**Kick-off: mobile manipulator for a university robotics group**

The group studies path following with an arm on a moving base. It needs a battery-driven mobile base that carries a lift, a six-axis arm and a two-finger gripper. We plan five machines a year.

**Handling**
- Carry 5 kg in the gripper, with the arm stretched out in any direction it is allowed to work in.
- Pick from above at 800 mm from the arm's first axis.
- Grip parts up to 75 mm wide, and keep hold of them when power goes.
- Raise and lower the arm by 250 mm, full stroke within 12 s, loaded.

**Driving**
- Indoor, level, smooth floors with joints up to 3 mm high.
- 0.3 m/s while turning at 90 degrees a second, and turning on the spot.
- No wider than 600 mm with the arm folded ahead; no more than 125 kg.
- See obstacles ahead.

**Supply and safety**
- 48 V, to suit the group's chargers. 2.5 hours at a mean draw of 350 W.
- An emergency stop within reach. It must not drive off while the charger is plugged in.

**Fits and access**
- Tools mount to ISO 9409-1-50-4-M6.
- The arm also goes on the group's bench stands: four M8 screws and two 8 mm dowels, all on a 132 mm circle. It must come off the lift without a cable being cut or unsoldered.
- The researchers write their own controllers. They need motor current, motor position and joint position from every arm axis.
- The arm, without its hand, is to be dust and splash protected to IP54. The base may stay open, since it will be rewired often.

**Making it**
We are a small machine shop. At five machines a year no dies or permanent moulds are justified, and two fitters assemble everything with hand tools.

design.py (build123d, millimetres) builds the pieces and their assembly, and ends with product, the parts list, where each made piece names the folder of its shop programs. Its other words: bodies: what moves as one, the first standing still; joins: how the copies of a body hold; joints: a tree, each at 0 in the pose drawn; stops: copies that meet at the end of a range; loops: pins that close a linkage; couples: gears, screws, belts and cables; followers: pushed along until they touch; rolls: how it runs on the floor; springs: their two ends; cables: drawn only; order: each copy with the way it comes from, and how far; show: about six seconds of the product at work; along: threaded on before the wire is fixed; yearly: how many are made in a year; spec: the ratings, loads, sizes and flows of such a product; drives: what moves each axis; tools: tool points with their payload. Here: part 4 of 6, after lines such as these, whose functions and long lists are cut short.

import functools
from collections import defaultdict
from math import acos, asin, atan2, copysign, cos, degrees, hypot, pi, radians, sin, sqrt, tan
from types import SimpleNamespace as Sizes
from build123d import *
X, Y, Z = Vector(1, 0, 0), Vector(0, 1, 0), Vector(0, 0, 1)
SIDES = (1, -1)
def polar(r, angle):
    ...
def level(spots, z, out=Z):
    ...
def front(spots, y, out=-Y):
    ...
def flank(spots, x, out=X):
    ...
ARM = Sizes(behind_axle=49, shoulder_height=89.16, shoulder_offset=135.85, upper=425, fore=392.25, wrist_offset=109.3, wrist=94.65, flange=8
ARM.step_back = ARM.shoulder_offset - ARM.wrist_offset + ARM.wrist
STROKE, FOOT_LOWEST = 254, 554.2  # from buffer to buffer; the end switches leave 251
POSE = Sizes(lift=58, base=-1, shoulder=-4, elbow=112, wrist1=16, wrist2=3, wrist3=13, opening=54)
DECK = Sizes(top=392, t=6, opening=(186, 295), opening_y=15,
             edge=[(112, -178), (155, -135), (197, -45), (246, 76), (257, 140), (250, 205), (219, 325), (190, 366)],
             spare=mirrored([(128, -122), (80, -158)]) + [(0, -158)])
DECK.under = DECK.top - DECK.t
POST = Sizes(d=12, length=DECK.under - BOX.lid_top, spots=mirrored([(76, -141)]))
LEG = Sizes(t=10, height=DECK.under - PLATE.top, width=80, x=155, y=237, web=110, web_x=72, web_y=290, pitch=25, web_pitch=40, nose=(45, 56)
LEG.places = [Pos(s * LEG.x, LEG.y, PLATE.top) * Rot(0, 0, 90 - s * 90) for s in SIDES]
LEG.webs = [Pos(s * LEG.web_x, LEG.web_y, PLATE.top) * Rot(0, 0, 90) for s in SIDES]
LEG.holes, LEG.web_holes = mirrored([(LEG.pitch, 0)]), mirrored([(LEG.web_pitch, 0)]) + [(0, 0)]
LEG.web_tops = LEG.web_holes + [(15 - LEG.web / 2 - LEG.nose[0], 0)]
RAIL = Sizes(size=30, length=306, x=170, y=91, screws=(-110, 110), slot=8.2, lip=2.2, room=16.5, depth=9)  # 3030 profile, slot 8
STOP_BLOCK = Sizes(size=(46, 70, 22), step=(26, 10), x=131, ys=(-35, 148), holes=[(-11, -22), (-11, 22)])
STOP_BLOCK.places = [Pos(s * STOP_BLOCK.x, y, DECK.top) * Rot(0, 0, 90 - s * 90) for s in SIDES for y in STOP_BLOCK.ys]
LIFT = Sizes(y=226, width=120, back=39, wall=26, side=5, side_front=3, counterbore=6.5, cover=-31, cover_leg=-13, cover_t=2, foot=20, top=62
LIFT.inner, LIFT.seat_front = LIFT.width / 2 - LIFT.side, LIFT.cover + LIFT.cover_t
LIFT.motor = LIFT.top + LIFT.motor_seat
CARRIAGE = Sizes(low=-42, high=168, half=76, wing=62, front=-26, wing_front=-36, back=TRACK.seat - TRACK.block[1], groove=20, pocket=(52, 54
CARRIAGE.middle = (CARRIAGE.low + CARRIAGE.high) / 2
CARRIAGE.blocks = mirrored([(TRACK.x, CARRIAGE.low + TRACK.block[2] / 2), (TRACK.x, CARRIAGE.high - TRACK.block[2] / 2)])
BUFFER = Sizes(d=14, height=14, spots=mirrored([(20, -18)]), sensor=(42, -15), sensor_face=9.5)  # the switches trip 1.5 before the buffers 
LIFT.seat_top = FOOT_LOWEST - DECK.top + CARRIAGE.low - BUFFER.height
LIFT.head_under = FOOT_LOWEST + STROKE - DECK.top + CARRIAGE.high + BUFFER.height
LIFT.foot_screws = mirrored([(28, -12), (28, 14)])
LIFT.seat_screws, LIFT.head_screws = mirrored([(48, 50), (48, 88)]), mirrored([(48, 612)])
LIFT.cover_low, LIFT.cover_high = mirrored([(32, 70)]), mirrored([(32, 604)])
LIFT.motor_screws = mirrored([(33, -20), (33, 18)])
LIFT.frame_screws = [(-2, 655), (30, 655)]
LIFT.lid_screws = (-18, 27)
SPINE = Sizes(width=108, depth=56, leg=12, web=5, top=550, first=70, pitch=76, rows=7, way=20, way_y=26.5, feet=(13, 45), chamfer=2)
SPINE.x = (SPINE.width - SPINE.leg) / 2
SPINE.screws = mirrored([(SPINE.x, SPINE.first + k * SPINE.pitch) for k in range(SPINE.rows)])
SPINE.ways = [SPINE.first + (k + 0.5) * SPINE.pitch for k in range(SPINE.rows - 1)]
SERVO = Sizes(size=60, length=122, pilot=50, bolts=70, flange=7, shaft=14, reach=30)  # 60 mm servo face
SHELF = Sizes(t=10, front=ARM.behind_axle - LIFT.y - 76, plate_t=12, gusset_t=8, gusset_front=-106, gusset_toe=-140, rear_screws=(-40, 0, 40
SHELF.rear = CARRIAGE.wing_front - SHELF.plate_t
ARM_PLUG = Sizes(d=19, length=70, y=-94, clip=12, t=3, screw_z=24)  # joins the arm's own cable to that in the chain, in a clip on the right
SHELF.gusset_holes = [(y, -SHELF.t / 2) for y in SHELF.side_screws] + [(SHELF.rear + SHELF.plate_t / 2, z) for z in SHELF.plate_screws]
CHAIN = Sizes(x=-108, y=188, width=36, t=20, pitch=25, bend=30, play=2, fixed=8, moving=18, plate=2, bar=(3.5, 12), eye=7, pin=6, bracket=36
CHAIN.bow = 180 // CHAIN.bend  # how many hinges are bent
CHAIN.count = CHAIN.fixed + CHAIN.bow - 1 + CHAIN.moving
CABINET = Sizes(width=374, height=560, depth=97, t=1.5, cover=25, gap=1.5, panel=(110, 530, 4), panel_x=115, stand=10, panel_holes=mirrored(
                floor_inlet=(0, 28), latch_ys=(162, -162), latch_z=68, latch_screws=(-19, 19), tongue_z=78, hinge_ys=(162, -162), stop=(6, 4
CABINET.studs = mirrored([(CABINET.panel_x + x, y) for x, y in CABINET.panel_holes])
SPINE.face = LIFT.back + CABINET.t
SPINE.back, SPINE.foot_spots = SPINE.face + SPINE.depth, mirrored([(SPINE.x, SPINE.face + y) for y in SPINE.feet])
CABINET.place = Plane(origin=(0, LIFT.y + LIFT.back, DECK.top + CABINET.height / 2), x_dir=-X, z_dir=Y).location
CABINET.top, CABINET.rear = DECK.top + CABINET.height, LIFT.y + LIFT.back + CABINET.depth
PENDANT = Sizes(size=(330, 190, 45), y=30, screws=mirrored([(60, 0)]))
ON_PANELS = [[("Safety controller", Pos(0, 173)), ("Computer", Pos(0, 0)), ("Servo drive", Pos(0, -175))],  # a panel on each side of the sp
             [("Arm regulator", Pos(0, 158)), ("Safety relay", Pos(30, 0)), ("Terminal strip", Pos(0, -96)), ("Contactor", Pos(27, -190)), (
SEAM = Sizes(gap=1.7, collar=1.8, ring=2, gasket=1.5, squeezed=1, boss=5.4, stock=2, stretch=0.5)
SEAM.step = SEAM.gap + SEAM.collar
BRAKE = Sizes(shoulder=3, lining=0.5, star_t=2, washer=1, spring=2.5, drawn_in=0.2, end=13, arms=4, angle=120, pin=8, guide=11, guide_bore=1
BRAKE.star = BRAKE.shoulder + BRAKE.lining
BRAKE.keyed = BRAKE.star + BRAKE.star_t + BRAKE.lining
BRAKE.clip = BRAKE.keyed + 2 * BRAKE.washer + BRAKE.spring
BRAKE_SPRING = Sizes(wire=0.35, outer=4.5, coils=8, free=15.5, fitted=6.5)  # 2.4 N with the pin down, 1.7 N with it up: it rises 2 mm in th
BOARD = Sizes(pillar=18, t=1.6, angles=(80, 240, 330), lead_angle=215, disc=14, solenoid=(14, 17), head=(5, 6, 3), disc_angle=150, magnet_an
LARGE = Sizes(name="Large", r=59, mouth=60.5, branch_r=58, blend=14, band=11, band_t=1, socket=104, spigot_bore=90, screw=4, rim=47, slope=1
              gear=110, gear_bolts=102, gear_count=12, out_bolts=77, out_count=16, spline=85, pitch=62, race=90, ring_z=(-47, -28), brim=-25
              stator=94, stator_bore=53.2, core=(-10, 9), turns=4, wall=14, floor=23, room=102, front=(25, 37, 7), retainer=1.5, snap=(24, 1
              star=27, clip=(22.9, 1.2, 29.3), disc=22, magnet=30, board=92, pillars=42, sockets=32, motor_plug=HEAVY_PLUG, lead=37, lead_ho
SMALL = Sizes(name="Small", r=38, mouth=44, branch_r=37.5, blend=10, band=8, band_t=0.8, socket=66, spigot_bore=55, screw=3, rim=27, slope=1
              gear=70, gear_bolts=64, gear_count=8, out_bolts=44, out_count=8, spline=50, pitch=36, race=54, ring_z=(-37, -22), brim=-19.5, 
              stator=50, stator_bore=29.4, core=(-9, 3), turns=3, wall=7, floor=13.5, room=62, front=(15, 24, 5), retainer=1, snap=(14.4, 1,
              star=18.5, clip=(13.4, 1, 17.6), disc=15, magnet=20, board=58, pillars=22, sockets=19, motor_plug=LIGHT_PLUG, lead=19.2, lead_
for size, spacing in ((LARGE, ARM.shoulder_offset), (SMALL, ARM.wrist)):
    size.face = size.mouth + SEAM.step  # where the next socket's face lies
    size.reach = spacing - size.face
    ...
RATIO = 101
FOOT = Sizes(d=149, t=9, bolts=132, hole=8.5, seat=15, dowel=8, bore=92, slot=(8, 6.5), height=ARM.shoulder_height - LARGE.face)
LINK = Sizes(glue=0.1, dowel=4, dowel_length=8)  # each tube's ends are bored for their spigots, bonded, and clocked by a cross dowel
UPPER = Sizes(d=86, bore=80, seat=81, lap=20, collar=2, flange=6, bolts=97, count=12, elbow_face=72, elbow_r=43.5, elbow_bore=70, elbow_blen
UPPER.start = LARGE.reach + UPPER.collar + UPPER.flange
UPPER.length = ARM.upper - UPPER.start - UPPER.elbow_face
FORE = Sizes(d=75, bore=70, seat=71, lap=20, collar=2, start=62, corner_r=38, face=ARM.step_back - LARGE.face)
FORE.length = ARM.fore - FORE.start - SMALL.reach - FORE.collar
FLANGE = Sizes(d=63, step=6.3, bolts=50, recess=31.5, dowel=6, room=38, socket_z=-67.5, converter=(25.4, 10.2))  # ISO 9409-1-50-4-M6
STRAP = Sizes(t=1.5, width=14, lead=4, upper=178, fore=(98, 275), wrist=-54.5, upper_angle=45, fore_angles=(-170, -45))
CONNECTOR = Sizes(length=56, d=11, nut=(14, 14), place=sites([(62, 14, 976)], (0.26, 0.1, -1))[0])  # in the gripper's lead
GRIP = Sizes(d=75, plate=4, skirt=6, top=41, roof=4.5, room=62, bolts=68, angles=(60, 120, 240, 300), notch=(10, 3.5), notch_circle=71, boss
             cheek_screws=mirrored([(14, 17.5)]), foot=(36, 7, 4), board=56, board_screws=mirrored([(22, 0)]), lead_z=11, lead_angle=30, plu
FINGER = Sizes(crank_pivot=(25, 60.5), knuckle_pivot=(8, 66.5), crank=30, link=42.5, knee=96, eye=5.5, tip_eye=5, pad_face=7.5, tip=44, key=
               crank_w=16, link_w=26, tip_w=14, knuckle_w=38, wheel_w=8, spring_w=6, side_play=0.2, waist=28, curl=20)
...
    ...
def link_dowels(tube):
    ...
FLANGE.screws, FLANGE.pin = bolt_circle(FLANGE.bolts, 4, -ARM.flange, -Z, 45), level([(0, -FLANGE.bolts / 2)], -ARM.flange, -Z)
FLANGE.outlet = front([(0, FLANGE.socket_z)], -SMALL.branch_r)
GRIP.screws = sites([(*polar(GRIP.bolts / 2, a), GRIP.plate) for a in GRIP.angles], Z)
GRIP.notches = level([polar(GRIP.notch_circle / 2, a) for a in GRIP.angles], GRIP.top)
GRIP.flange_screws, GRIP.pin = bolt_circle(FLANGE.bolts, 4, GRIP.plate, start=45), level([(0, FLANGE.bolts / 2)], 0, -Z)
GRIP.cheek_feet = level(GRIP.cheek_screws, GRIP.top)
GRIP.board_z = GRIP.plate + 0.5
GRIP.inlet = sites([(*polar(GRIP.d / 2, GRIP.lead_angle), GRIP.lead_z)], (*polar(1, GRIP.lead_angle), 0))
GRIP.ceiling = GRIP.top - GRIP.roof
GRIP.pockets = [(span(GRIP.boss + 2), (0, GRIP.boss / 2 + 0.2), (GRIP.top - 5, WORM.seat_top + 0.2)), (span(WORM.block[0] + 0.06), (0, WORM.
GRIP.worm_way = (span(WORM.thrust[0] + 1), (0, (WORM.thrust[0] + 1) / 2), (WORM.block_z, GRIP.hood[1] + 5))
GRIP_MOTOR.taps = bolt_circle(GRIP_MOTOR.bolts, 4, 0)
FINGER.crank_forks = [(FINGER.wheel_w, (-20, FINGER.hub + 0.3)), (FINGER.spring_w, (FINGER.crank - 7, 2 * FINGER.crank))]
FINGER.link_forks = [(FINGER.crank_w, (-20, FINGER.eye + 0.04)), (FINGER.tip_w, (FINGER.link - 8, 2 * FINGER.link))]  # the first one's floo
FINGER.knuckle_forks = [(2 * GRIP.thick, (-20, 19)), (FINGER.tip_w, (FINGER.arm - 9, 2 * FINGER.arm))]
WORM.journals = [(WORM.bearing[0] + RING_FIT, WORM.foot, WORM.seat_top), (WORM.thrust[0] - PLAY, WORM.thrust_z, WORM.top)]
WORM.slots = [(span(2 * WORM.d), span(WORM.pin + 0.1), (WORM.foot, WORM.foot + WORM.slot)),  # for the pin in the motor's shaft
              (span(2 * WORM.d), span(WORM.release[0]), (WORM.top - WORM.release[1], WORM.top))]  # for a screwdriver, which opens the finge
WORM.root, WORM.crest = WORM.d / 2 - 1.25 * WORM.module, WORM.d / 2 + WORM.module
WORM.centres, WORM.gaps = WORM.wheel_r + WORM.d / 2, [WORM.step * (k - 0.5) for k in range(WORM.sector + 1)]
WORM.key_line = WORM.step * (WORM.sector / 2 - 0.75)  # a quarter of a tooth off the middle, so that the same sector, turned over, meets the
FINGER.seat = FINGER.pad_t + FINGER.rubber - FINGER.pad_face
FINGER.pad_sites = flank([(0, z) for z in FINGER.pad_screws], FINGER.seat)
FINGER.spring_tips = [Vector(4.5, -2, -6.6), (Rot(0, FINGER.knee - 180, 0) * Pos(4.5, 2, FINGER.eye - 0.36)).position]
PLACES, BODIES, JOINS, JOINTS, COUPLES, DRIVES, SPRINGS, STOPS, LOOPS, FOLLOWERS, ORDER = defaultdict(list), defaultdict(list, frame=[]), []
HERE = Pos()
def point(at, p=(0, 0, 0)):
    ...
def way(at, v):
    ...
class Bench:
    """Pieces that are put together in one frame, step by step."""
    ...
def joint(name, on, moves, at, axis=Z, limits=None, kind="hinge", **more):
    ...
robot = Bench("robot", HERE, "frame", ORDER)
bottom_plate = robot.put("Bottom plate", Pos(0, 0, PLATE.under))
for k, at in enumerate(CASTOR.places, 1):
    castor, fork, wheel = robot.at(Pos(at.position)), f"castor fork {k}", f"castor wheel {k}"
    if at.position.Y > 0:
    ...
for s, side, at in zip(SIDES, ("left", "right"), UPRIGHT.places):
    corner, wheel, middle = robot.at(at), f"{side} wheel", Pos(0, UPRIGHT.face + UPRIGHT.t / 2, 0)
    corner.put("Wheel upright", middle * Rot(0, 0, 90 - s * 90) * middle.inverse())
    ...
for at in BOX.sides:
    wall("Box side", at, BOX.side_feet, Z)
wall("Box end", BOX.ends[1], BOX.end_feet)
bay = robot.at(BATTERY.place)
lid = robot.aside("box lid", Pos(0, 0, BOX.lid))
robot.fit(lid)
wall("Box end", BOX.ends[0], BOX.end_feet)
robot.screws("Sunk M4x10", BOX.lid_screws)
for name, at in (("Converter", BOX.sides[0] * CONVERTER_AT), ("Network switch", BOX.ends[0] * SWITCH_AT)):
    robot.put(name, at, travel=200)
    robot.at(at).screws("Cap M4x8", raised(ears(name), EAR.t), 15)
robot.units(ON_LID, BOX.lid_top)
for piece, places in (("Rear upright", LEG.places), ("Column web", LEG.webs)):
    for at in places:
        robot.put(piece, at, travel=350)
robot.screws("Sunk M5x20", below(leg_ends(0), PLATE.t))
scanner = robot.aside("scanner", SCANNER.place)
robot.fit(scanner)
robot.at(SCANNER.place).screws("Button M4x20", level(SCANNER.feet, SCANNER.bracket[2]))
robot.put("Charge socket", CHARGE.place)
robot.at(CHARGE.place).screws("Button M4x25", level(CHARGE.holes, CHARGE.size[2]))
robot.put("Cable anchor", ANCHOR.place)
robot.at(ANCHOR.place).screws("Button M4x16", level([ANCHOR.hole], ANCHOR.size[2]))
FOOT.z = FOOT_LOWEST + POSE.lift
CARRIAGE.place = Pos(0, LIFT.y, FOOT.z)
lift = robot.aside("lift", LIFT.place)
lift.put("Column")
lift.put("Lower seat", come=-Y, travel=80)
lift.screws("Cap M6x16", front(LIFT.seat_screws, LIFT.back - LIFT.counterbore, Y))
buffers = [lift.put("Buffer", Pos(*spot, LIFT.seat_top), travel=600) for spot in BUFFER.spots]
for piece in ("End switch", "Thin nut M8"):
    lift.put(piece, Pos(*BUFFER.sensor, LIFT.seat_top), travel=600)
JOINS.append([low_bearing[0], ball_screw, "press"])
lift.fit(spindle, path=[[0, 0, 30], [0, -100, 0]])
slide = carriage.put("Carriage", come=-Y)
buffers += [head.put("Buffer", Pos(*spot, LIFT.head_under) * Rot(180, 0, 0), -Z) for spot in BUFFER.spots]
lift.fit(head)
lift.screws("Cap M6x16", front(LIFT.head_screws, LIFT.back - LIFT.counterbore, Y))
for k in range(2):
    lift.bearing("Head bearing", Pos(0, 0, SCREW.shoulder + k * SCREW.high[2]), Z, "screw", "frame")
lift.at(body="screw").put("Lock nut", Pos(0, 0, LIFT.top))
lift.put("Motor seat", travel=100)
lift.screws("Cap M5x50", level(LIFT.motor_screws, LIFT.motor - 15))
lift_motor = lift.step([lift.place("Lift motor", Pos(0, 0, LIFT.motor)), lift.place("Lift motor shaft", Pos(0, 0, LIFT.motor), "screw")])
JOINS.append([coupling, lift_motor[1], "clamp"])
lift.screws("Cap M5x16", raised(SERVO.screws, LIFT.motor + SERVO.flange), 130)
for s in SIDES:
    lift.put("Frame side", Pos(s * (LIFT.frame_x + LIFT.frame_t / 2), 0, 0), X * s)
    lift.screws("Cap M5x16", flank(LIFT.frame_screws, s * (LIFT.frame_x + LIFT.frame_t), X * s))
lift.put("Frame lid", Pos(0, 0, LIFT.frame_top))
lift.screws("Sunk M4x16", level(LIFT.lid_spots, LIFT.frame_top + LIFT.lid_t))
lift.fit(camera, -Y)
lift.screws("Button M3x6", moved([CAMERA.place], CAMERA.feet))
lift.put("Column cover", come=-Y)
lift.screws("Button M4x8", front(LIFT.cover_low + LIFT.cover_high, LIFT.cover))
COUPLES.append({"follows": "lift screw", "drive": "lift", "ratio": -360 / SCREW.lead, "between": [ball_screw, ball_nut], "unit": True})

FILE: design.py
STOPS += [{"joint": "lift", "at": end, "between": [slide, buffer]} for end, buffer in ((-POSE.lift, buffers[0]), (STROKE - POSE.lift, buffers[-1]))]
DRIVES.append({"joint": "lift", "by": lift_motor, "rated": 700, "peak": 2000, "speed": 25, "brake": True})  # 0.64 N m on a 5 mm lead

# ---- Deck, with the lift on it
deck = robot.aside("deck")
deck.put("Deck", Pos(0, 0, DECK.under))
deck.at(LIFT.place * level([BUFFER.sensor], -DECK.t, -Z)[0]).put("Deck grommet")
deck.at(LIFT.place).put("Column foot")
deck.fit(lift)
deck.at(LIFT.place).screws("Cap M8x40", level(LIFT.foot_screws, -DECK.t, -Z))
robot.fit(deck)
robot.screws("Sunk M4x16", level(POST.spots, DECK.top))
robot.screws("Sunk M5x20", leg_ends(LEG.height + DECK.t))
for s in SIDES:
    rail = robot.aside(f"deck rail {s}", Pos(s * RAIL.x, RAIL.y, DECK.top))
    rail.put("Deck rail", Pos(0, 0, RAIL.size / 2) * Rot(90, 0, 0))
    for y in RAIL.screws:
        rail.put("Slot nut", Pos(0, y, RAIL.lip), Y * y, 100)
    robot.fit(rail)
robot.screws("Cap M5x14", level(RAIL.spots, DECK.under, -Z))
for at in STOP_BLOCK.places:
    robot.put("Stop block", at)
    robot.at(at).screws("Button M4x16", level(STOP_BLOCK.holes, STOP_BLOCK.step[1]))

# ---- Cabinet
shell = robot.aside("cabinet", CABINET.place)
cabinet_shell = shell.put("Cabinet")
for at in level(CABINET.studs, 0) + STANDOFF.stops:
    cover_stop = shell.at(at).put("Panel standoff", come=-Z, join=(cabinet_shell, "press"))
for at in below(moved(CABINET.latches, CABINET.latch_sites) + moved(HINGE.places, HINGE.on_wall), CABINET.t):
    shell.at(at).put("Clinch nut M3", travel=10, join=(cabinet_shell, "press"))
for at in CABINET.inlets:
    shell.at(at).put("Grommet")
robot.fit(shell, (0, 1, 1))
cabinet = robot.at(CABINET.place)
mast = robot.at(LIFT.place)
mast.put("Column spine", come=Y, travel=150)
mast.screws("Cap M6x70", front(SPINE.screws, SPINE.back, Y), 100)
mast.screws("Cap M6x20", level(SPINE.foot_spots, -DECK.t, -Z), 30)
cabinet.screws("Cap M5x10", raised(CABINET.floor, CABINET.t))
robot.put("Chain bracket", CHAIN.brackets[1])
robot.at(CHAIN.brackets[1]).screws("Cap M4x8", CHAIN.foot_screws)
for at in CHAIN.foot_screws:
    robot.at(CHAIN.brackets[1] * at).put("Nut M4", Pos(0, 0, -CHAIN.bracket_t - CABINET.t) * Rot(180, 0, 0), -Z, 20)
for s, units in zip(SIDES, ON_PANELS):
    panel = cabinet.aside(f"panel {s}", Pos(s * CABINET.panel_x, 0, CABINET.stand))
    panel.put("Mounting panel")
    panel.units(units, CABINET.panel[2])
    cabinet.fit(panel)
cabinet.screws("Cap M4x12", level(CABINET.studs, CABINET.stand + CABINET.panel[2]), 120)
button = cabinet.at(CABINET.button)
button.put("Stop plate")
button.put("Stop button", Pos(0, 0, STOP_PLATE.t))
button.put("Stop contacts", Pos(0, 0, -CABINET.t), -Z, 20)
fan = cabinet.at(FAN.plane.location)
fan.put("Fan", come=X, travel=120)
fan.screws("Button M4x8", level(FAN.screws, -CABINET.t, -Z))
side_wall = cabinet.at(HINGE.buffer[0])
door_buffer = side_wall.put("Buffer")
side_wall.put("Nut M4", Pos(0, 0, -CABINET.t) * Rot(180, 0, 0), -Z, 10)
door = cabinet.aside("cabinet cover", body="cover")
cover = door.put("Cabinet cover", COVER)
for at in below(moved(HINGE.places, HINGE.on_cover), CABINET.t):
    door.at(at).put("Clinch nut M3", travel=30, join=(cover, "press"))
holder = door.at(COVER * Pos(0, PENDANT.y, 0))
pendant = holder.put("Pendant", Rot(0, 180, 0), -Z)
holder.screws("Button M4x8", level(PENDANT.screws, CABINET.t))
cabinet.fit(door)
for at in HINGE.places:
    hinge = cabinet.at(at)
    hinge.step([hinge.place("Cover leaf", body="cover"), hinge.place("Wall leaf")], (1, 0, 1))
    hinge.screws("Button M3x6", raised(HINGE.on_wall, HINGE.t))
    hinge.at(body="cover").screws("Button M3x6", raised(HINGE.on_cover, HINGE.t))
for k, at in enumerate(CABINET.latches, 1):
    latch = cabinet.at(at)
    parts = latch.step([latch.place("Latch bolt", body=f"latch {k}"), latch.place("Latch")])
    latch.screws("Button M3x6", raised(CABINET.latch_sites, LATCH.base))
    joint(f"latch {k}", "frame", f"latch {k}", latch.frame, limits=(0, LATCH.stroke), kind="slide", holds_by="hand")
    STOPS += [{"joint": f"latch {k}", "at": end, "between": parts} for end in (0, LATCH.stroke)]
joint("cover", "frame", "cover", hinge.frame, Y, (0, HINGE.opens), holds_by="hand", after={"latch 1": LATCH.stroke, "latch 2": LATCH.stroke})
STOPS += [{"joint": "cover", "at": 0, "between": [cover, cover_stop]}, {"joint": "cover", "at": HINGE.opens, "between": [pendant, door_buffer]}]

# ---- Shelf and chain
shelf = robot.aside("shelf", CARRIAGE.place, "carriage")
shelf_plate = shelf.put("Shelf")
shelf.put("Back plate", come=Y)
shelf.screws("Sunk M5x25", front(SHELF.rear_spots, CARRIAGE.wing_front, Y))
for s in SIDES:
    shelf.put("Gusset", Pos(s * (CARRIAGE.half + SHELF.gusset_t / 2), 0, 0), X * s)
    shelf.screws("Cap M5x16", flank(SHELF.gusset_holes, s * (CARRIAGE.half + SHELF.gusset_t), X * s))
for at in moved([SHELF.axis], FOOT.dowels):
    shelf.put("Dowel 8x16", at * Pos(0, 0, -SHELF.t), join=(shelf_plate, "press"))
robot.fit(shelf, -Y)
robot.at(CARRIAGE.place, "carriage").screws("Cap M6x25", front(CARRIAGE.wing_screws, SHELF.rear), 40)
moving_end = robot.at(CHAIN.brackets[0], "carriage")
moving_end.put("Chain bracket")
moving_end.screws("Cap M4x10", CHAIN.foot_screws)
CHAIN.bodies = ["frame", *(f"chain link {k}" for k in range(1, CHAIN.count - 1)), "carriage"]
for k, bracket, where in zip((-1, 0), CHAIN.brackets, CHAIN.end_screws):
    robot.at(CHAIN.places[k], CHAIN.bodies[k]).put("Chain end link", come=-X)
    robot.at(bracket, CHAIN.bodies[k]).screws("Button M4x6", where, 10)
for before, body, at, angle in zip(CHAIN.bodies, CHAIN.bodies[1:-1], CHAIN.places[1:], chain_bends(0)):
    robot.at(at, body).put("Chain link", in_place="opened")
    joint(body, before, body, at, X, (-CHAIN.play - angle, CHAIN.bend + CHAIN.play - angle), limp=True)
LOOPS.append({"between": CHAIN.bodies[-2:], "at": point(CHAIN.places[-1]), "axis": [1, 0, 0]})

# ---- Arm: the frames of the six housings, and of their outputs
ONWARD = Rot(0, 90, 0)
FOOT.place = CARRIAGE.place * SHELF.axis
OUT1 = FOOT.place * Pos(0, 0, ARM.shoulder_height)
HOUSE1 = OUT1 * Rot(0, 0, POSE.base)
OUT2 = HOUSE1 * Pos(ARM.shoulder_offset, 0, 0) * ONWARD
HOUSE2 = OUT2 * Rot(0, 0, 180 + POSE.shoulder)
HOUSE3 = HOUSE2 * Pos(ARM.upper, 0, 0) * Rot(0, 0, 180)
OUT3 = HOUSE3 * Rot(0, 0, POSE.elbow - 180)
CORNER = OUT3 * Pos(0, 0, -ARM.step_back)
HOUSE4 = CORNER * Pos(ARM.fore, 0, 0) * Rot(0, 180, 0)
OUT4 = HOUSE4 * Rot(0, 0, 90 - POSE.wrist1)
NEXT_WRIST = Pos(0, 0, -ARM.wrist) * ONWARD * Rot(0, 0, 180)
HOUSE5 = OUT4 * NEXT_WRIST
OUT5 = HOUSE5 * Rot(0, 0, 90 - POSE.wrist2)
HOUSE6 = OUT5 * NEXT_WRIST
OUT6 = HOUSE6 * Rot(0, 0, POSE.wrist3)
HAND = OUT6 * Pos(0, 0, -ARM.flange) * Rot(180, 0, 0)
MODULES = {  # size, housing, its frame and body, the output's frame and body, and the range that the controller allows on this robot
    "base": (LARGE, "Shoulder housing", HOUSE1, "shoulder", OUT1, "carriage", (-100 - POSE.base, 1 - POSE.base)),
    "shoulder": (LARGE, "Shoulder housing", HOUSE2, "upper arm", OUT2, "shoulder", (0, 115 - POSE.shoulder)),
    "elbow": (LARGE, "Elbow housing", HOUSE3, "upper arm", OUT3, "forearm", (-POSE.elbow, 180 - POSE.elbow)),
    "wrist 1": (SMALL, "Wrist housing", HOUSE4, "forearm", OUT4, "first wrist", (POSE.wrist1 - 360, POSE.wrist1 + 360)),
    "wrist 2": (SMALL, "Wrist housing", HOUSE5, "first wrist", OUT5, "second wrist", (POSE.wrist2 - 360, POSE.wrist2 + 360)),
    "wrist 3": (SMALL, "Wrist housing", HOUSE6, "second wrist", OUT6, "hand", (-360 - POSE.wrist3, 360 - POSE.wrist3)),
}
HOUSINGS = {}


def module(name):
    """One joint, built aside and left open."""
    j, shell, house, body, out, out_body, limits = MODULES[name]
    rotor, far, of = f"{name} rotor", 2.5 * j.r, lambda piece: f"{j.name} {piece}"
    m = Bench(f"{name} joint", house, body)
    output = Bench(m.name, out, out_body, m.steps)
    HOUSINGS[name] = housing = m.put(shell)
    stator = m.put(of("stator"), come=-Z, travel=far, join=(housing, "glue"))
    m.put(of("wave washer"), Pos(0, 0, j.rear_z + j.rear[2]), -Z, far)
    r = m.aside(f"{name} rotor set", body=rotor)
    shaft = r.put(of("motor shaft"))
    rear_rings = r.bearing(of("rear bearing"), Pos(0, 0, j.rear_z), -Z, rotor, body, far)
    magnets = r.put(of("rotor"), come=-Z, travel=far, join=(shaft, "glue"))
    m.fit(r, -Z, far)
    m.put(of("bearing retainer"), Pos(0, 0, j.retainer_z), -Z, far)
    front_rings = m.bearing(of("front bearing"), Pos(0, 0, j.front_z), -Z, rotor, body, far)
    JOINS.extend([rings[0], shaft, "press"] for rings in (rear_rings, front_rings))
    m.at(body=rotor).put(of("snap ring"), Pos(0, 0, j.front_z - j.snap[1]), -Z, far, join=(shaft, "snap"))
    p = m.aside(f"{name} front plate")
    plate = p.put(of("front plate"))
    p.put(of("shaft seal"), Pos(0, 0, seal_z(j) + j.seal[2]) * Rot(180, 0, 0), join=(plate, "press"))
    m.fit(p, -Z, far)
    gear = m.step([m.place(of("flexspline")), m.place(of("output bearing")), output.place(of("circular spline")), m.place(of("wave generator"), body=rotor)], -Z, far)
    JOINS.extend(([gear[3], shaft, "glue"], [front_rings[1], plate, "press"]))
    m.screws("Cap M4x40" if j is LARGE else "Cap M3x30", gear_sites(j, j.ring_z[0]))
    f = output.aside(f"{name} flange")
    flange = f.put(of("output flange"))
    f.put(of("inner seal"), Pos(0, 0, j.inner_seal_z), join=(flange, "press"))
    f.put(of("cable tube"), join=(flange, "glue"))
    f.put(of("slide ring"), Pos(0, 0, -j.mouth - SEAM.gap), travel=far)
    output.fit(f, -Z, far)
    output.screws("Cap M4x16" if j is LARGE else "Cap M3x12", out_sites(j, j.output - j.web))
    rear = m.at(Pos(0, 0, j.floor))
    brake = rear.at(Pos(*j.pin))
    brake.put("Pin guide", join=(housing, "press"))
    spring = brake.put("Brake spring", Pos(0, 0, -BRAKE.seat))
    brake_pin = brake.at(body=f"{name} brake pin").put("Brake pin")
    lined = rear.aside(f"{name} star", body=f"{name} star")
    star = lined.put(of("star wheel"), Pos(0, 0, BRAKE.star))
    for z, come in ((BRAKE.shoulder, -Z), (BRAKE.star + BRAKE.star_t, Z)):
        lining = lined.put(of("brake lining"), Pos(0, 0, z), come, join=(star, "glue"))
    rear.fit(lined, travel=60)
    turning = rear.at(body=rotor)
    washer = turning.put(of("brake washer"), Pos(0, 0, BRAKE.keyed))
    turning.put(of("wave spring"), Pos(0, 0, BRAKE.keyed + BRAKE.washer))
    turning.put(of("brake washer"), Pos(0, 0, BRAKE.clip - BRAKE.washer))
    turning.put(of("circlip"), Pos(0, 0, BRAKE.clip), join=(shaft, "snap"))
    turning.put(of("code disc"), join=(shaft, "glue"))
    for spot in j.pillar_spots:
        rear.put("Board pillar", Pos(*spot))
    b = m.aside(f"{name} board", Pos(0, 0, j.board_z))
    soldered, under = (b.put(of("drive board")), "solder"), Rot(180, 0, 0)
    top = b.at(Pos(0, 0, BOARD.t))
    b.put("Encoder head", j.disc_head * under, -Z, join=soldered)
    top.put("Absolute head", j.magnet_head, join=soldered)
    for piece, (_, at) in zip(("Supply socket", "Supply socket", "Motor socket" if j is LARGE else "Small motor socket"), j.plugs):
        top.put(piece, at, join=soldered)
    solenoid = top.put("Brake solenoid", Pos(*j.pin), join=soldered)
    seat = top.put(of("tube bush"), come=-Z, join=(soldered[0], "glue"))
    JOINS.append([top.bearing(of("tube bearing"), Pos(0, 0, -j.steady[2]), Z, out_body, body)[1], seat, "press"])
    m.fit(b)
    m.screws("Button M3x6", level(j.pillar_spots, j.board_top))
    ring = m.at(Pos(0, 0, j.magnet_z), out_body)
    ring.put(of("magnet ring"))
    ring.screws("Set M3x3", raised(magnet_screw(j), 3 - (j.magnet - j.tube[0]) / 2), 10)
    carried = name in ("base", "shoulder")  # these two housings turn about their outputs
    joint(name, *((out_body, body) if carried else (body, out_body)), house, limits=limits)
    joint(rotor, body, rotor, house)
    # Without power the spring lifts the pin between the star's arms, and the star slips until the rotor stands. It is drawn pushed down by its solenoid.
    joint(f"{name} brake", body, f"{name} brake pin", brake.frame, limits=(0, BRAKE.stroke), kind="slide")
    joint(f"{name} brake slip", rotor, f"{name} star", house, holds_by=[washer, lining])
    STOPS.extend({"joint": f"{name} brake", "at": end, "between": [brake_pin, other]} for end, other in ((0, housing), (BRAKE.stroke, solenoid)))
    SPRINGS.append({"copy": spring, "from": [body, point(brake.frame, (0, 0, -BRAKE.seat))], "to": [f"{name} brake pin", point(brake.frame, (0, 0, BRAKE_SPRING.fitted - BRAKE.seat))]})
    COUPLES.append({"follows": rotor, "drive": name, "ratio": -RATIO if carried else RATIO, "between": [gear[3], gear[0 if carried else 2]], "unit": True})
    DRIVES.append({"joint": name, "by": [stator, magnets], "rated": j.rated, "peak": j.peak, "speed": 180, "brake": True})  # rated: the motor's at 76%, or what the gear bears for good, if less
    return m


def close(name):
    """Gasket and cap go on when the arm stands on its foot and both of the joint's cables are plugged in."""
    j, _, house, body = MODULES[name][:4]
    m = robot.at(house, body)
    m.put(f"{j.name} gasket", rim_plane(j).location, travel=45)
    m.put(f"{j.name} cap", travel=45)
    for at, length in cap_sites(j):
        m.screws(f"Cap M3x{length}", [at * Pos(0, 0, length - 6)], 40)


def seam(bench, j, at, body):
    """Screws a socket, whose face lies in the frame given, to the spigot in it, and stretches the band over the heads."""
    there = Bench(bench.name, at, body, bench.steps)
    there.screws("Sunk M4x12" if j is LARGE else "Sunk M3x8", socket_screws(j, 0), 14)
    there.put(f"{j.name} seam band", in_place="opened")  # stretched over the seam


def branch(house, x):
    return house * Pos(x, 0, 0) * ONWARD


def clock(bench, tube, *spigots):
    """Dowels a tube to both its spigots while the glue is wet."""
    for at, host in zip(link_dowels(tube), spigots):
        bench.at(Pos(0, 0, tube.start) * at).put("Dowel 4x8", Pos(0, 0, -LINK.dowel_length - 0.1), travel=20, join=(host, "press"))


arm = Bench("arm", HERE, "carriage")
arm.fit(module("base"))
arm.fit(module("shoulder"), way(HOUSE2, Z))
seam(arm, LARGE, branch(HOUSE1, LARGE.reach), "shoulder")
upper = arm.at(branch(HOUSE2, 0), "upper arm")
tube_adaptor = upper.put("Tube adaptor", Pos(0, 0, LARGE.reach))
seam(arm, LARGE, branch(HOUSE2, LARGE.reach), "upper arm")
upper.put("Dowel 4x10", Pos(*UPPER.dowel, LARGE.reach + UPPER.collar - 5), join=(tube_adaptor, "press"))
tube_flange = upper.put("Tube flange", Pos(0, 0, LARGE.reach + UPPER.collar))
upper.screws("Button M4x12", tube_sites(UPPER.start))
upper_tube = upper.put("Upper tube", Pos(0, 0, UPPER.start), join=(tube_flange, "glue"))
upper.fit(module("elbow"))
JOINS.append([HOUSINGS["elbow"], upper_tube, "glue"])
clock(upper, UPPER, tube_flange, HOUSINGS["elbow"])
elbow_corner = arm.at(CORNER, "forearm").put("Elbow corner", come=-Z)
seam(arm, LARGE, CORNER * Pos(0, 0, FORE.face), "forearm")
fore = arm.at(branch(CORNER, 0), "forearm")
fore_tube = fore.put("Forearm tube", Pos(0, 0, FORE.start), join=(elbow_corner, "glue"))
fore_adaptor = arm.at(branch(HOUSE4, SMALL.reach), "forearm").put("Forearm adaptor", come=-Z, join=(fore_tube, "glue"))
clock(fore, FORE, elbow_corner, fore_adaptor)
for name in ("wrist 1", "wrist 2", "wrist 3"):
    house, body = MODULES[name][2:4]
    arm.fit(module(name), way(house, -X))
    seam(arm, SMALL, branch(house, SMALL.reach), body)
tool = arm.at(OUT6, "hand")
outlet = tool.aside("tool flange")
tool_flange = outlet.put("Tool flange")
outlet.put("Tool converter", Pos(0, 0, FLANGE.step + 2 - ARM.flange), join=(tool_flange, "glue"))
tool.fit(outlet, -Z, 60)
seam(arm, SMALL, OUT6 * Pos(0, 0, -SMALL.face), "hand")
tool.put("Tool socket", FLANGE.outlet[0], -Y)
foot = robot.aside("foot", FOOT.place, "carriage")
foot.put("Foot grommet", come=-Z, join=(foot.put("Arm foot"), "glue"))
robot.fit(foot)
robot.at(FOOT.place, "carriage").screws("Cap M8x20", raised(FOOT.screws, FOOT.t))
robot.fit(arm, Z, 100)
seam(robot, LARGE, FOOT.place * Pos(0, 0, FOOT.height), "carriage")
for name in MODULES:
    close(name)
inline = robot.at(CARRIAGE.place * Pos(CHAIN.x - 5, ARM_PLUG.y, FOOT.cable_z), "carriage")
clip = inline.put("Connector clip", come=-X)
inline.screws("Cap M4x10", raised(ARM_PLUG.screw, ARM_PLUG.t), 15)
inline.put("Arm connector", Rot(90, 0, 0), join=(clip, "clamp"), in_place="threaded")

# ---- Gripper
FINGER.lean = FINGER.lean_at(POSE.opening)
hand = robot.at(HAND, "hand")
plate = hand.aside("gripper coupling")
plate.put("Dowel 6x10", Pos(0, FLANGE.bolts / 2, -6), -Z, join=(plate.put("Gripper coupling"), "press"))
hand.fit(plate, travel=60)

hand.screws("Sunk M6x12", GRIP.flange_screws)
for spot in GRIP.board_screws:
    hand.put("Nylon washer", Pos(*spot, GRIP.plate))
hand.put("Gripper board", Pos(0, 0, GRIP.board_z))
hand.screws("Button M3x5", level(GRIP.board_screws, GRIP.board_z + BOARD.t))
gripper = hand.aside("gripper")
cup = gripper.put("Gripper cup")
gripper.at(GRIP.inlet[0]).put("Lead gland")
WORM.gap_z = FINGER.crank_pivot[1] + WORM.wheel_r * radians(FINGER.lean + FINGER.lag + FINGER.key_angle + WORM.step / 4 - 90)
WORM.place = Rot(0, 0, 180 - 360 * (WORM.gap_z - WORM.thread[0]) / WORM.lead)
worm_rings = gripper.bearing("Worm bearing", Pos(0, 0, WORM.foot), Z, "worm", "hand")
worm = gripper.at(WORM.place, "worm").put("Worm", join=(worm_rings[0], "press"))
JOINS.append([worm_rings[1], cup, "press"])
# The motor follows the worm, so that an anvil can back the bearing's inner ring through the pilot bore.
power = gripper.aside("gripper drive", Pos(0, 0, GRIP.ceiling))
grip_motor = power.step([power.place("Gripper motor"), power.place("Gripper motor shaft", WORM.place, "worm")])
power.at(WORM.place, "worm").put("Dowel 2x8", Pos(-4, 0, GRIP_MOTOR.pin_z) * ONWARD, X, 20, join=(grip_motor[1], "press"))
gripper.fit(power, -Z)
gripper.screws("Sunk M3x8", raised(GRIP_MOTOR.taps, GRIP.top))
gripper.step([gripper.place("Thrust shaft race", Pos(0, 0, WORM.thrust_z), "worm"), gripper.place("Thrust seat race", Pos(0, 0, WORM.thrust_z + WORM.thrust[2] / 2))])
gripper.put("Shaft block", Pos(0, 0, WORM.block_z))


def pin(bench, d, length, at, body, *hosts):
    bench.at(at, body).put(f"Dowel {d}x{length}", Pos(0, length / 2, 0) * Rot(90, 0, 0), Y, join=[word for host in hosts for word in (host, "press")])


HALVES = [gripper.at(Rot(0, 0, angle)) for angle in (0, 180)]
crank_at = Pos(FINGER.crank_pivot[0], 0, FINGER.crank_pivot[1]) * Rot(0, FINGER.lean + FINGER.lag, 0)
key_at = Rot(0, FINGER.key_angle, 0)
knee_at = crank_at * Pos(0, 0, FINGER.crank)
link_at = knee_at * Rot(0, FINGER.knee - 180, 0)
knuckle_at = Pos(FINGER.knuckle_pivot[0], 0, FINGER.knuckle_pivot[1]) * Rot(0, FINGER.lean, 0)
tip_at = Pos((knuckle_at * Pos(0, 0, FINGER.arm)).position)
heel_at = link_at * Pos(0, 0, FINGER.link)
cranks = []
for side, label, s in zip(HALVES, "AB", SIDES):
    driven = side.aside(f"crank {label}", crank_at, f"crank {label}")
    cranks.append((driven.put("Finger crank"), driven.put("Worm sector", key_at * Plane((0, 0, 0), -Z, Y * s).location * Rot(0, 0, -WORM.key_line), -Z)))
    pin(driven, 3, FINGER.crank_w, key_at * Pos(0, 0, FINGER.key), driven.body, *cranks[-1])
    side.fit(driven, X, 60)
cheeks = [side.put("Gripper cheek", come=Y) for side in HALVES]
for side in HALVES:
    pin(side, 5, 2 * GRIP.thick, crank_at, "hand", *cheeks)
    side.screws("Cap M3x8", raised(GRIP.cheek_feet, GRIP.foot[2]))
for k, (side, label, (crank, sector)) in enumerate(zip(HALVES, "AB", cranks)):
    crank_body, link_body, knuckle_body, tip_body = (f"{part} {label}" for part in ("crank", "link", "knuckle", "fingertip"))
    spring = side.at(knee_at, crank_body).put("Finger spring")
    link = side.at(link_at, link_body).put("Finger link")
    pin(side, 4, FINGER.link_w, knee_at, link_body, link)
    knuckle = side.at(knuckle_at, knuckle_body).put("Finger knuckle", travel=100)
    for n in range(2):
        pin(side, 4, 10, knuckle_at * Rot(0, 0, 180 * n) * Pos(0, FINGER.knuckle_w / 2 - 5, 0), "hand", cheeks[k - n])
    finger = side.aside(tip_body, tip_at, tip_body)
    finger.put("Fingertip")
    pad_plate = finger.put("Pad plate", come=-X)
    finger.screws("Sunk M3x10", raised(FINGER.pad_sites, 7))
    finger.put("Pad rubber", come=-X, join=(pad_plate, "glue"))
    side.fit(finger, travel=60)
    pin(side, 4, FINGER.link_w, tip_at, knuckle_body, knuckle)
    pin(side, 4, FINGER.link_w, heel_at, link_body, link)
    name = "grip" if k == 0 else crank_body
    joint(name, "hand", crank_body, side.frame * crank_at, Y, (FINGER.lean_at(0) - FINGER.lean, FINGER.lean_at(GRIP.stroke) - FINGER.lean) if k == 0 else None)
    joint(f"curl {label}", crank_body, link_body, side.frame * knee_at, Y, (0, FINGER.curl))
    joint(knuckle_body, "hand", knuckle_body, side.frame * knuckle_at, Y)
    joint(tip_body, knuckle_body, tip_body, side.frame * tip_at, Y)
    LOOPS.append({"between": [link_body, tip_body], "at": point(side.frame * heel_at), "axis": way(side.frame, Y)})
    STOPS.append({"joint": f"curl {label}", "at": 0, "between": [link, crank]})
    FOLLOWERS.append({"joint": f"curl {label}", "between": [link, crank], "toward": -1})
    SPRINGS.append({"copy": spring, **{end: [body, point(side.frame * knee_at, tip)] for end, body, tip in zip(("from", "to"), (crank_body, link_body), FINGER.spring_tips)}})
    COUPLES.append({"follows": "worm", "drive": "grip", "ratio": -WORM.teeth, "between": [worm, sector]} if k == 0 else {"follows": name, "drive": "worm", "ratio": -1 / WORM.teeth, "between": [sector, worm]})
hand.fit(gripper)
hand.screws("Cap M3x40", raised(GRIP.screws, GRIP.top - GRIP.notch[1] - GRIP.plate))
joint("worm", "hand", "worm", HAND * Pos(0, 0, WORM.foot))
# 0.5 and 1.6 N m through 38:1 at 45%: 235 N on each pad at the peak. The brake listed here isn't in the model yet; the worm alone may run back
DRIVES.append({"joint": "grip", "by": grip_motor, "rated": 8, "peak": 26, "speed": 48, "brake": True})

# ---- Straps for the gripper's lead
STRAP.upper_at = branch(HOUSE2, STRAP.upper) * Rot(0, 0, STRAP.upper_angle)
STRAP.fore_at = [branch(CORNER, x) * Rot(0, 0, a) for x, a in zip(STRAP.fore, STRAP.fore_angles)]
STRAP.wrist_at = OUT6 * Pos(0, 0, STRAP.wrist)
robot.at(STRAP.upper_at, "upper arm").put("Upper arm strap", join=(upper_tube, "tie"), in_place="wound")
for at in STRAP.fore_at:
    robot.at(at, "forearm").put("Forearm strap", join=(fore_tube, "tie"), in_place="wound")
robot.at(STRAP.wrist_at, "hand").put("Wrist strap", join=(tool_flange, "tie"), in_place="wound")
robot.at(CONNECTOR.place, "upper arm").put("Lead connector", in_place="threaded")


def copies(piece, shape):
    return [at * shape for at in PLACES[piece]]


# ================================================================ Cables
CABLES = []
SHEATH, RED, BLUE, GREY_SHEATH = "black rubber", "#a3201c rubber", "#7d9bf0 rubber", "#8d8a92 rubber"


def spots(body, frame, *points):
    return [(body, Vector(point(frame, p))) for p in points]


def stations(rows):
    return [[body, [round(v, 2) for v in at], [round(v, 4) for v in heading.normalized()]] for body, at, heading in rows]


def hung(points, first=None, last=None):
    """A free curve through these points."""
    legs = [(b - a).normalized() for (_, a), (_, b) in zip(points, points[1:])]
    headings = [Vector(first or legs[0]), *(a + b for a, b in zip(legs, legs[1:])), Vector(last or legs[-1])]
    return stations((body, at, heading) for (body, at), heading in zip(points, headings))


def laid(d, points):
    """Straight runs, with a bend of a little over three diameters at each corner."""
    legs = [(b - a).normalized() for (_, a), (_, b) in zip(points, points[1:])]
    rows = [(*points[0], legs[0])]
    for (body, at), a, b in zip(points[1:], legs, legs[1:]):
        reach = 3.3 * d * tan(radians(a.get_angle(b)) / 2)
        rows += [(body, at - a * reach, a), (body, at + b * reach, b)]
    rows.append((*points[-1], legs[-1]))
    return stations(row for row, before in zip(rows, [None] + rows) if not before or (row[1] - before[1]).length > 0.5)


def backward(run):
    return [[body, at, [-v for v in heading]] for body, at, heading in run[::-1]]


def cable(d, finish, *runs):
    CABLES.append({"d": d, "finish": finish, "through": [station for run in runs for station in run]})


def wire(d, finish, *points, frame=HERE):
    cable(d, finish, laid(d, spots("frame", frame, *points)))


def in_cabinet(d, *points):
    return laid(d, spots("frame", CABINET.place, *points))


# ---- Arm: power and bus from board to board, through the tube in each hollow shaft; ETFE cores of 1.3 mm2 up to the elbow and 1 mm2 beyond, the bus pair in their gaps
# Each course is in its housing's frame, as places and headings: from the socket to the tube's mouth, from the branch to the socket, and from the stator round the board's rim to its socket.
LARGE.to_tube = [((33.5, -22.5, 47), (9, 4, 1)), ((35.5, 10.5, 63.5), (-9.5, 2.5, 2)), ((7, 5.5, 57), (-6, -4, -7)), ((0, 0, 34.5), -Z)]
LARGE.from_branch = [((54, -5.5, 21), (-3, -1.5, 9.5))]
LARGE.from_stator = [((-32.5, -22.5, 13), Z), ((-31, -32, 30), (0, -1, 1)), ((-34.5, -26, 47.5), (2.5, 9.5, 1.5))]
SMALL.to_tube = [((28.5, -5.5, 40.5), (5, 8, 3)), ((27.5, 16, 46.5), (-5.5, 8, 2.5)), ((3, 11, 50), (-3.5, -9, -2.5)), ((0, 0, 33.5), -Z)]
SMALL.from_branch = [((33.5, -6, 12), (-4, -2.5, 9)), ((31.5, -7.5, 16.5), (-4, -3.5, 8.5))]
SMALL.from_stator = [((-17.5, -12.5, 6), Z), ((-17.5, -12.5, 9.5), (0.5, -0.5, 10)), ((-16.5, -26, 32.5), (-3.5, 4, 8))]
TUBE_INSET = 8  # how far inside its tube a cable starts to bend


def course(name, rows):
    house, body = MODULES[name][2:4]
    return [[body, point(house, at), way(house, heading)] for at, heading in rows]


def coiled(body, coil):
    """A helix about its frame's z, a station to each quarter turn."""
    return [[body, point(coil.place, (*polar(coil.r, 90 * k), coil.pitch * k / 4)), way(coil.place, (*polar(2 * pi * coil.r, 90 * k + 90), coil.pitch))] for k in range(4 * coil.turns + 1)]


def out_of_plug(name, k):
    j, _, house, body = MODULES[name][:4]
    kind, at = j.plugs[k]
    return [[body, point(house * at, (0, kind.plug[1], j.board_top + kind.size[2] / 2)), way(house * at, Y)]]


def out_of_tube(name):
    """From a socket on a joint's board, round under the cap and down through its tube."""
    j, _, house, _, _, out_body, _ = MODULES[name]
    return out_of_plug(name, 1) + course(name, j.to_tube) + [[out_body, point(house, (0, 0, j.tube_z[0] + TUBE_INSET)), way(house, -Z)]]


def into_branch(name):
    """From the branch, round the motor's barrel and up through the board's notch to its socket."""
    return course(name, MODULES[name][0].from_branch) + backward(out_of_plug(name, 0))


def on_axis(name):
    j, _, house, body = MODULES[name][:4]
    return [[body, point(house, (j.reach + j.face + j.tube_z[0] + TUBE_INSET, 0, 0)), way(house, -X)]]


def in_chain(x):
    """From just above the cabinet's roof, through the chain, to its moving end; x off the chain's middle."""
    return [[body, point(at, (x, 0, CHAIN.pitch / 2)), way(at, Z)] for body, at in zip(CHAIN.bodies, CHAIN.places)]


CHAIN.inlet = CHAIN.fixed_y - LIFT.y - LIFT.back
ARM_PLUG.ends = span(ARM_PLUG.length, ARM_PLUG.y + LIFT.y - ARM.behind_axle)
cable(LARGE.cable, SHEATH, in_cabinet(LARGE.cable, (-65, 222, 68), (60, 222, 68), (-CHAIN.x + 5, 255, 68), (-CHAIN.x + 5, 255, CHAIN.inlet), (-CHAIN.x + 5, 274, CHAIN.inlet)), in_chain(-5),
      laid(LARGE.cable, spots("carriage", FOOT.place, (CHAIN.x - 5, CHAIN.y - ARM.behind_axle, 60), (CHAIN.x - 5, CHAIN.y - ARM.behind_axle, FOOT.cable_z), (CHAIN.x - 5, ARM_PLUG.ends[1], FOOT.cable_z))))
cable(LARGE.cable, SHEATH, laid(LARGE.cable, spots("carriage", FOOT.place, (CHAIN.x - 5, ARM_PLUG.ends[0], FOOT.cable_z), (CHAIN.x - 5, 0, FOOT.cable_z), (0, 0, FOOT.cable_z), (0, 0, 20))),
      backward(out_of_tube("base")))
cable(LARGE.cable, SHEATH, out_of_tube("shoulder"), into_branch("base"))
SERVICE_LOOP = Sizes(r=30, pitch=48, turns=2, place=branch(HOUSE2, 160))  # in the upper tube: 300 mm to spare, so that both plugs are fitted outside their housings
cable(LARGE.cable, SHEATH, backward(into_branch("shoulder")), backward(on_axis("shoulder")), coiled("upper arm", SERVICE_LOOP), on_axis("elbow"), into_branch("elbow"))
cable(SMALL.cable, SHEATH, out_of_tube("elbow"), hung(spots("forearm", CORNER, (0, 0, FORE.face - 15), (FORE.start, 0, 0)), way(CORNER, -Z), way(CORNER, X)), on_axis("wrist 1"), into_branch("wrist 1"))
cable(SMALL.cable, SHEATH, out_of_tube("wrist 1"), into_branch("wrist 2"))
cable(SMALL.cable, SHEATH, out_of_tube("wrist 2"), into_branch("wrist 3"))
cable(SMALL.cable, SHEATH, out_of_tube("wrist 3"), laid(SMALL.cable, spots("hand", OUT6, (0, 0, -54), (0, 0, FLANGE.step + 2 + FLANGE.converter[1] - ARM.flange))))
cable(SMALL.cable, SHEATH, laid(SMALL.cable, spots("hand", OUT6, (0, -FLANGE.converter[0] / 2, FLANGE.socket_z), (0, 12 - SMALL.branch_r, FLANGE.socket_z))))
for name, (j, *_) in MODULES.items():  # the stator's three leads in one sleeve
    cable(j.phases, RED, course(name, j.from_stator), backward(out_of_plug(name, 2)))

# ---- The gripper's lead, strapped along the arm
def under_strap(body, at, d, heading):
    return [[body, point(at, (d / 2 + STRAP.lead / 2 + 0.3, 0, z)), way(at, heading)] for z in span(STRAP.width - 6)[::-1]]


CONNECTOR.ends = span(CONNECTOR.nut[1], CONNECTOR.length / 2)
CUP_HOLE = HAND * Rot(0, 0, GRIP.lead_angle) * Pos(0, 0, GRIP.lead_z)
# Under the wrists the lead is a spring coil, which pays out the 250 mm that a full turn of each of the three takes
SPIRAL = Sizes(r=14, pitch=6, turns=11, place=Plane(origin=(28, -260, 952), x_dir=(-0.25, -1, 0), z_dir=(-1, 0.25, 0)).location)
cable(STRAP.lead, SHEATH,
      hung(spots("hand", CUP_HOLE, (GRIP.plug + 4, 0, 0), (GRIP.d / 2 + 12, 0, 0))),
      hung(spots("hand", HERE, (122, -401, 960), (114, -377, 920), (100, -339, 896), (78, -303, 903), (46, -284, 922)), (0, 0.3, -1), (-0.8, 0.4, 0.55)),
      coiled("forearm", SPIRAL),
      hung(spots("forearm", HERE, (-44, -245, 1010), (-32, -226, 1050)), (0, 0.3, 1), (0.45, 0.6, 0.7)),
      under_strap("forearm", STRAP.fore_at[1], FORE.d, -Z),
      hung(spots("forearm", HERE, (2, -146, 1097), (22, -104, 1111), (43, -62, 1109)), (0.4, 0.85, 0.4), (0.35, 1, -0.1)),
      under_strap("forearm", STRAP.fore_at[0], FORE.d, -Z),
      hung(spots("forearm", HERE, (55, 10, 1085), (52, 50, 1052), (42, 92, 1042)), (0, 0.55, -1), (-0.4, 1, 0.1)),  # a bight under the elbow: 457 mm between straps that lie 343 apart at the most
      hung(spots("upper arm", HERE, (16, 122, 1052), (-6, 100, 1054), (16, 62, 1030)), (-1, 0.3, 0.3), (0.7, -0.75, -0.45)),
      hung(spots("upper arm", CONNECTOR.place, (0, 0, 0), (0, 0, CONNECTOR.ends[0]))))
cable(STRAP.lead, SHEATH,
      hung(spots("upper arm", CONNECTOR.place, (0, 0, CONNECTOR.ends[1]), (0, 0, CONNECTOR.length))),
      under_strap("upper arm", STRAP.upper_at, UPPER.d, -Z),
      hung(spots("upper arm", HERE, (135, -4, 836), (176, -22, 790), (184, -30, 748), (163, -28, 690)), (0.7, -0.5, -1), (-0.5, 0, -1)),
      hung(spots("carriage", HERE, (110, 20, 632), (60, 70, 586), (-55, 88, 582), (-96, 128, 582), (-103, 178, 600), (-103, 188, 640)), (-0.7, 0.6, -0.7), (0, 0, 1)),
      backward(in_chain(5)), in_cabinet(STRAP.lead, (-CHAIN.x - 5, 274, CHAIN.inlet), (-CHAIN.x - 5, 259, CHAIN.inlet), (-CHAIN.x - 5, 259, 45), (-CHAIN.x - 5, 238, 45)))
cable(1.2, RED, laid(1.2, spots("hand", HAND, (0, -GRIP_MOTOR.d / 2, 16), (0, -29, 16), (0, -29, 7.8), (0, GRIP.motor_plug - 4, 7.8))))  # the motor's flat lead

# ---- Supply, in the base
wire(5, RED, (58, -75, 252), (58, -75, 275), (54, 146, 275), (54, 146, 337), (12, 170, 350), (-2, 150, 374), (-15, 10, 374), (-26, 8, 354))
wire(5, SHEATH, (-58, -75, 252), (-58, -75, 285), (20, 154, 285), (62, 154, 285), (62, 154, 345), (62, -32, 345))
wire(5, SHEATH, (30, -32, 334), (30, 8, 334))
wire(5, RED, (-23, 34, 338), (6, 34, 338))
wire(4, RED, (50, 20, 334), (84, 20, 334), (84, -76, 334), (122, -76, 324), (122, -76, 292))
wire(4, SHEATH, (50, -72, 342), (50, -126, 342), (122, -126, 342), (122, -126, 292))
INLET_Y, WAY_Z = LIFT.y + LIFT.back + CABINET.floor_inlet[1], [DECK.top + z for z in SPINE.ways]
WAY = [z - CABINET.height / 2 for z in SPINE.ways]
wire(8, SHEATH, (28, 88, 340), (28, 130, 340), (4, 220, 340), (4, INLET_Y - 3, 340), (4, INLET_Y - 3, WAY_Z[0]), (65.5, INLET_Y - 3, WAY_Z[0]))  # both poles, to the contactors
wire(4, GREY_SHEATH, (136, -39, 230), (136, 140, 230), (106, 190, 230), (106, 218, 230), (40, 218, 260), (12, INLET_Y + 12, 300), (5.3, INLET_Y + 3.8, 370), (5.3, INLET_Y + 3.8, WAY_Z[1] + 4), (85, INLET_Y + 3.8, WAY_Z[1] + 4))  # 24 V to the cabinet
wire(6, SHEATH, (-4.5, 167, 345), (-4.5, INLET_Y - 3, 345), (-4.5, INLET_Y - 3, WAY_Z[1] - 3), (85, INLET_Y - 3, WAY_Z[1] - 3))  # switched supply and bus, to the wheel drives
wire(5, RED, (-20, 59, 338), (-14, 23, 346), (-20, -13, 338))
cable(7, SHEATH, hung(spots("frame", HERE, (168, 0, 103), (168, 0, 150)), Z, Z), laid(7, spots("frame", HERE, (150, -12, 280), (140, -14, 352), (30, -14, 352), (-7, -24, 350))))
cable(7, SHEATH, hung(spots("frame", HERE, (-168, 0, 103), (-168, 0, 150)), Z, Z), laid(7, spots("frame", HERE, (-150, 60, 270), (-130, 100, 342), (-77, 100, 342))))
cable(16, SHEATH, hung(spots("frame", HERE, (28, 88, 348), (48, 122, 356), (88, 168, 359), (96, 237, 352), (114, 288, 326), (165, 326, 272), (190, 370, 189), (196, 378, 130), (208, 345, 90), (216, 290, 83)), (0.45, 1, 0.25), -Y))  # charging
for k, finish in enumerate((RED, "#27308f rubber")):  # the charger's sense pair, on two of the pilot contacts
    cable(4, finish, hung(spots("frame", Pos(-3 * k, 3 * k, 4.5 * k), (46, 88, 330), (62, 122, 332), (92, 148, 331), (108, 190, 328), (114, 214, 270), (118, 218, 190), (146, 221, 130), (158, 218, 100), (132, 216, 86), (106, 236, 84), (130, 262, 82), (198, 266, 80)), Y, X))
# The other two pilot contacts, which the charger's plug bridges, close the charge relay's coil. It breaks both safe-torque-off channels of each wheel drive, and tells the safety controller.
cable(3, "#d8b830 rubber", hung(spots("frame", HERE, (88, 110, 342), (98, 160, 341), (100, 215, 336), (108, 252, 292), (170, 262, 200), (196, 264, 140), (172, 272, 106), (180, 279, 84), (198, 279, 82)), Y, X))
wire(3, "#d8b830 rubber", (81, 72, 354), (81, 72, 380), (-25, 80, 380), (-25, 80, 359))
wire(3, "#d8b830 rubber", (81, 64, 354), (81, 64, 380), (-25, -40, 380), (-25, -40, 359))
wire(3, GREY_SHEATH, (74, 110, 341), (74, 172, 341), (40, 195, 345), (30, 245, 366), (-1.2, INLET_Y - 7.4, 366), (-1.2, INLET_Y - 7.4, WAY_Z[4]), (-60, INLET_Y - 7.4, WAY_Z[4]))  # its 24 V and its signal

# ---- Network and scanner
cable(5.5, BLUE, hung(spots("frame", HERE, (-36, -178, 230), (-17, -203, 160), (38, -195, 128), (100, -158, 122), (130, -105, 125), (128, -40, 135), (120, 90, 130), (112, 200, 150), (40, 230, 250), (-2, 290, 315), (0, INLET_Y + 4.5, 375)), -Z, Z),
      in_cabinet(5.5, (0, -278, 32.5), (0, WAY[2], 32.5), (60, WAY[2], 32.5)))
cable(5.5, BLUE, hung(spots("frame", HERE, (-18, -172, 230), (4, -190, 150), (48, -204, 104), (86, -226, 82), (112, -203, 77), (86, -180, 78), (34, -184, 94), (12, -208, 104)), -Z, -Y))
cable(4, SHEATH, hung(spots("frame", HERE, (-52, -170, 248), (-76, -178, 226), (-56, -194, 200), (20, -200, 214), (84, -178, 240), (122, -160, 250), (130, -146, 250)), -X, Y))
cable(5, SHEATH, hung(spots("frame", HERE, (-10, -208, 100), (-30, -186, 120), (-76, -190, 158), (-70, -178, 196), (-34, -168, 172), (10, -166, 110), (96, -166, 100), (120, -135, 120), (121, -125, 168)), Y, Z))

# ---- Lift and pendant
cable(11, SHEATH, hung(spots("frame", LIFT.place, (8, 22, LIFT.motor + SERVO.length), (9, 42, 826), (10, 94, 834), (10, 160, 833), (10, 202, 798), (10, 193, 752), (8, 160, 706), (-14, 95, 640), (-25, 65, 575)), (0, 0.8, 1), -Z),
      in_cabinet(11, (25, 274, 26), (25, 272, 26)))
cable(6, SHEATH, in_cabinet(6, (25, 272, 26), (25, WAY[0] - 2, 26), (80, WAY[0] - 2, 26)))
cable(3, GREY_SHEATH, laid(3, spots("frame", LIFT.place, (*BUFFER.sensor, LIFT.seat_top - 17), (*BUFFER.sensor, -18), (-20, 30, -18), (-6, INLET_Y - LIFT.y + 4, -18), (-6, INLET_Y - LIFT.y + 4, 12))),
      in_cabinet(3, (6, -260, 32), (6, WAY[0] + 4, 32), (80, WAY[0] + 4, 32)))
cable(3, GREY_SHEATH, laid(3, spots("frame", LIFT.place, (*BUFFER.sensor, LIFT.head_under + 17), (*BUFFER.sensor, LIFT.motor + 14), (38, 55, LIFT.motor + 14), (-45, 72.2, 610), (-25, 72.2, 580), (-25, 72.2, 560))),
      in_cabinet(3, (25, 272, 33.2), (25, WAY[5], 33.2), (60, WAY[5], 33.2)))
cable(4.5, SHEATH, laid(4.5, spots("frame", LIFT.place * CAMERA.place * CAMERA.seat, (45, 0, 12.5), (75, 0, 12.5)) + spots("frame", LIFT.place, (75, 65.5, 734), (75, 65.5, 650), (20, 65.5, 595), (20, 65.5, 562))),
      in_cabinet(4.5, (-20, 272, 26.5), (-20, 100, 26.5), (-20, WAY[3], 33), (60, WAY[3], 33)))  # the camera's, to the computer
cable(13, SHEATH, in_cabinet(13, (70, 238, 50), (70, 282, 50)), hung(spots("frame", HERE, (-69, 336, 1012), (-60, 404, 1036)), (0, 1, 1.1), (0.25, 1, -0.1)),  # the pendant's lead: its coil hangs on the cover
      hung(spots("cover", HERE, (-22, 466, 1002), (36, 476, 945), (72, 472, 850), (70, 470, 720), (92, 468, 615), (150, 456, 574), (196, 452, 612), (226, 452, 672), (231, 452, 749), (198, 452, 823), (140, 452, 882),
                 (50, 452, 930), (-40, 452, 928), (-80, 450, 850), (-20, 446, 700), (85, 440, 620), (157, 436, 627), (203, 436, 672), (219, 436, 729), (198, 436, 794), (150, 436, 858), (85, 434, 850), (50, 432, 780),
                 (60, 428, 690), (110, 422, 642), (165, 420, 660), (195, 420, 720), (196, 420, 785), (160, 418, 848), (110, 400, 848), (95, 385, 797)), (0.8, 0.5, -0.7), -Z))
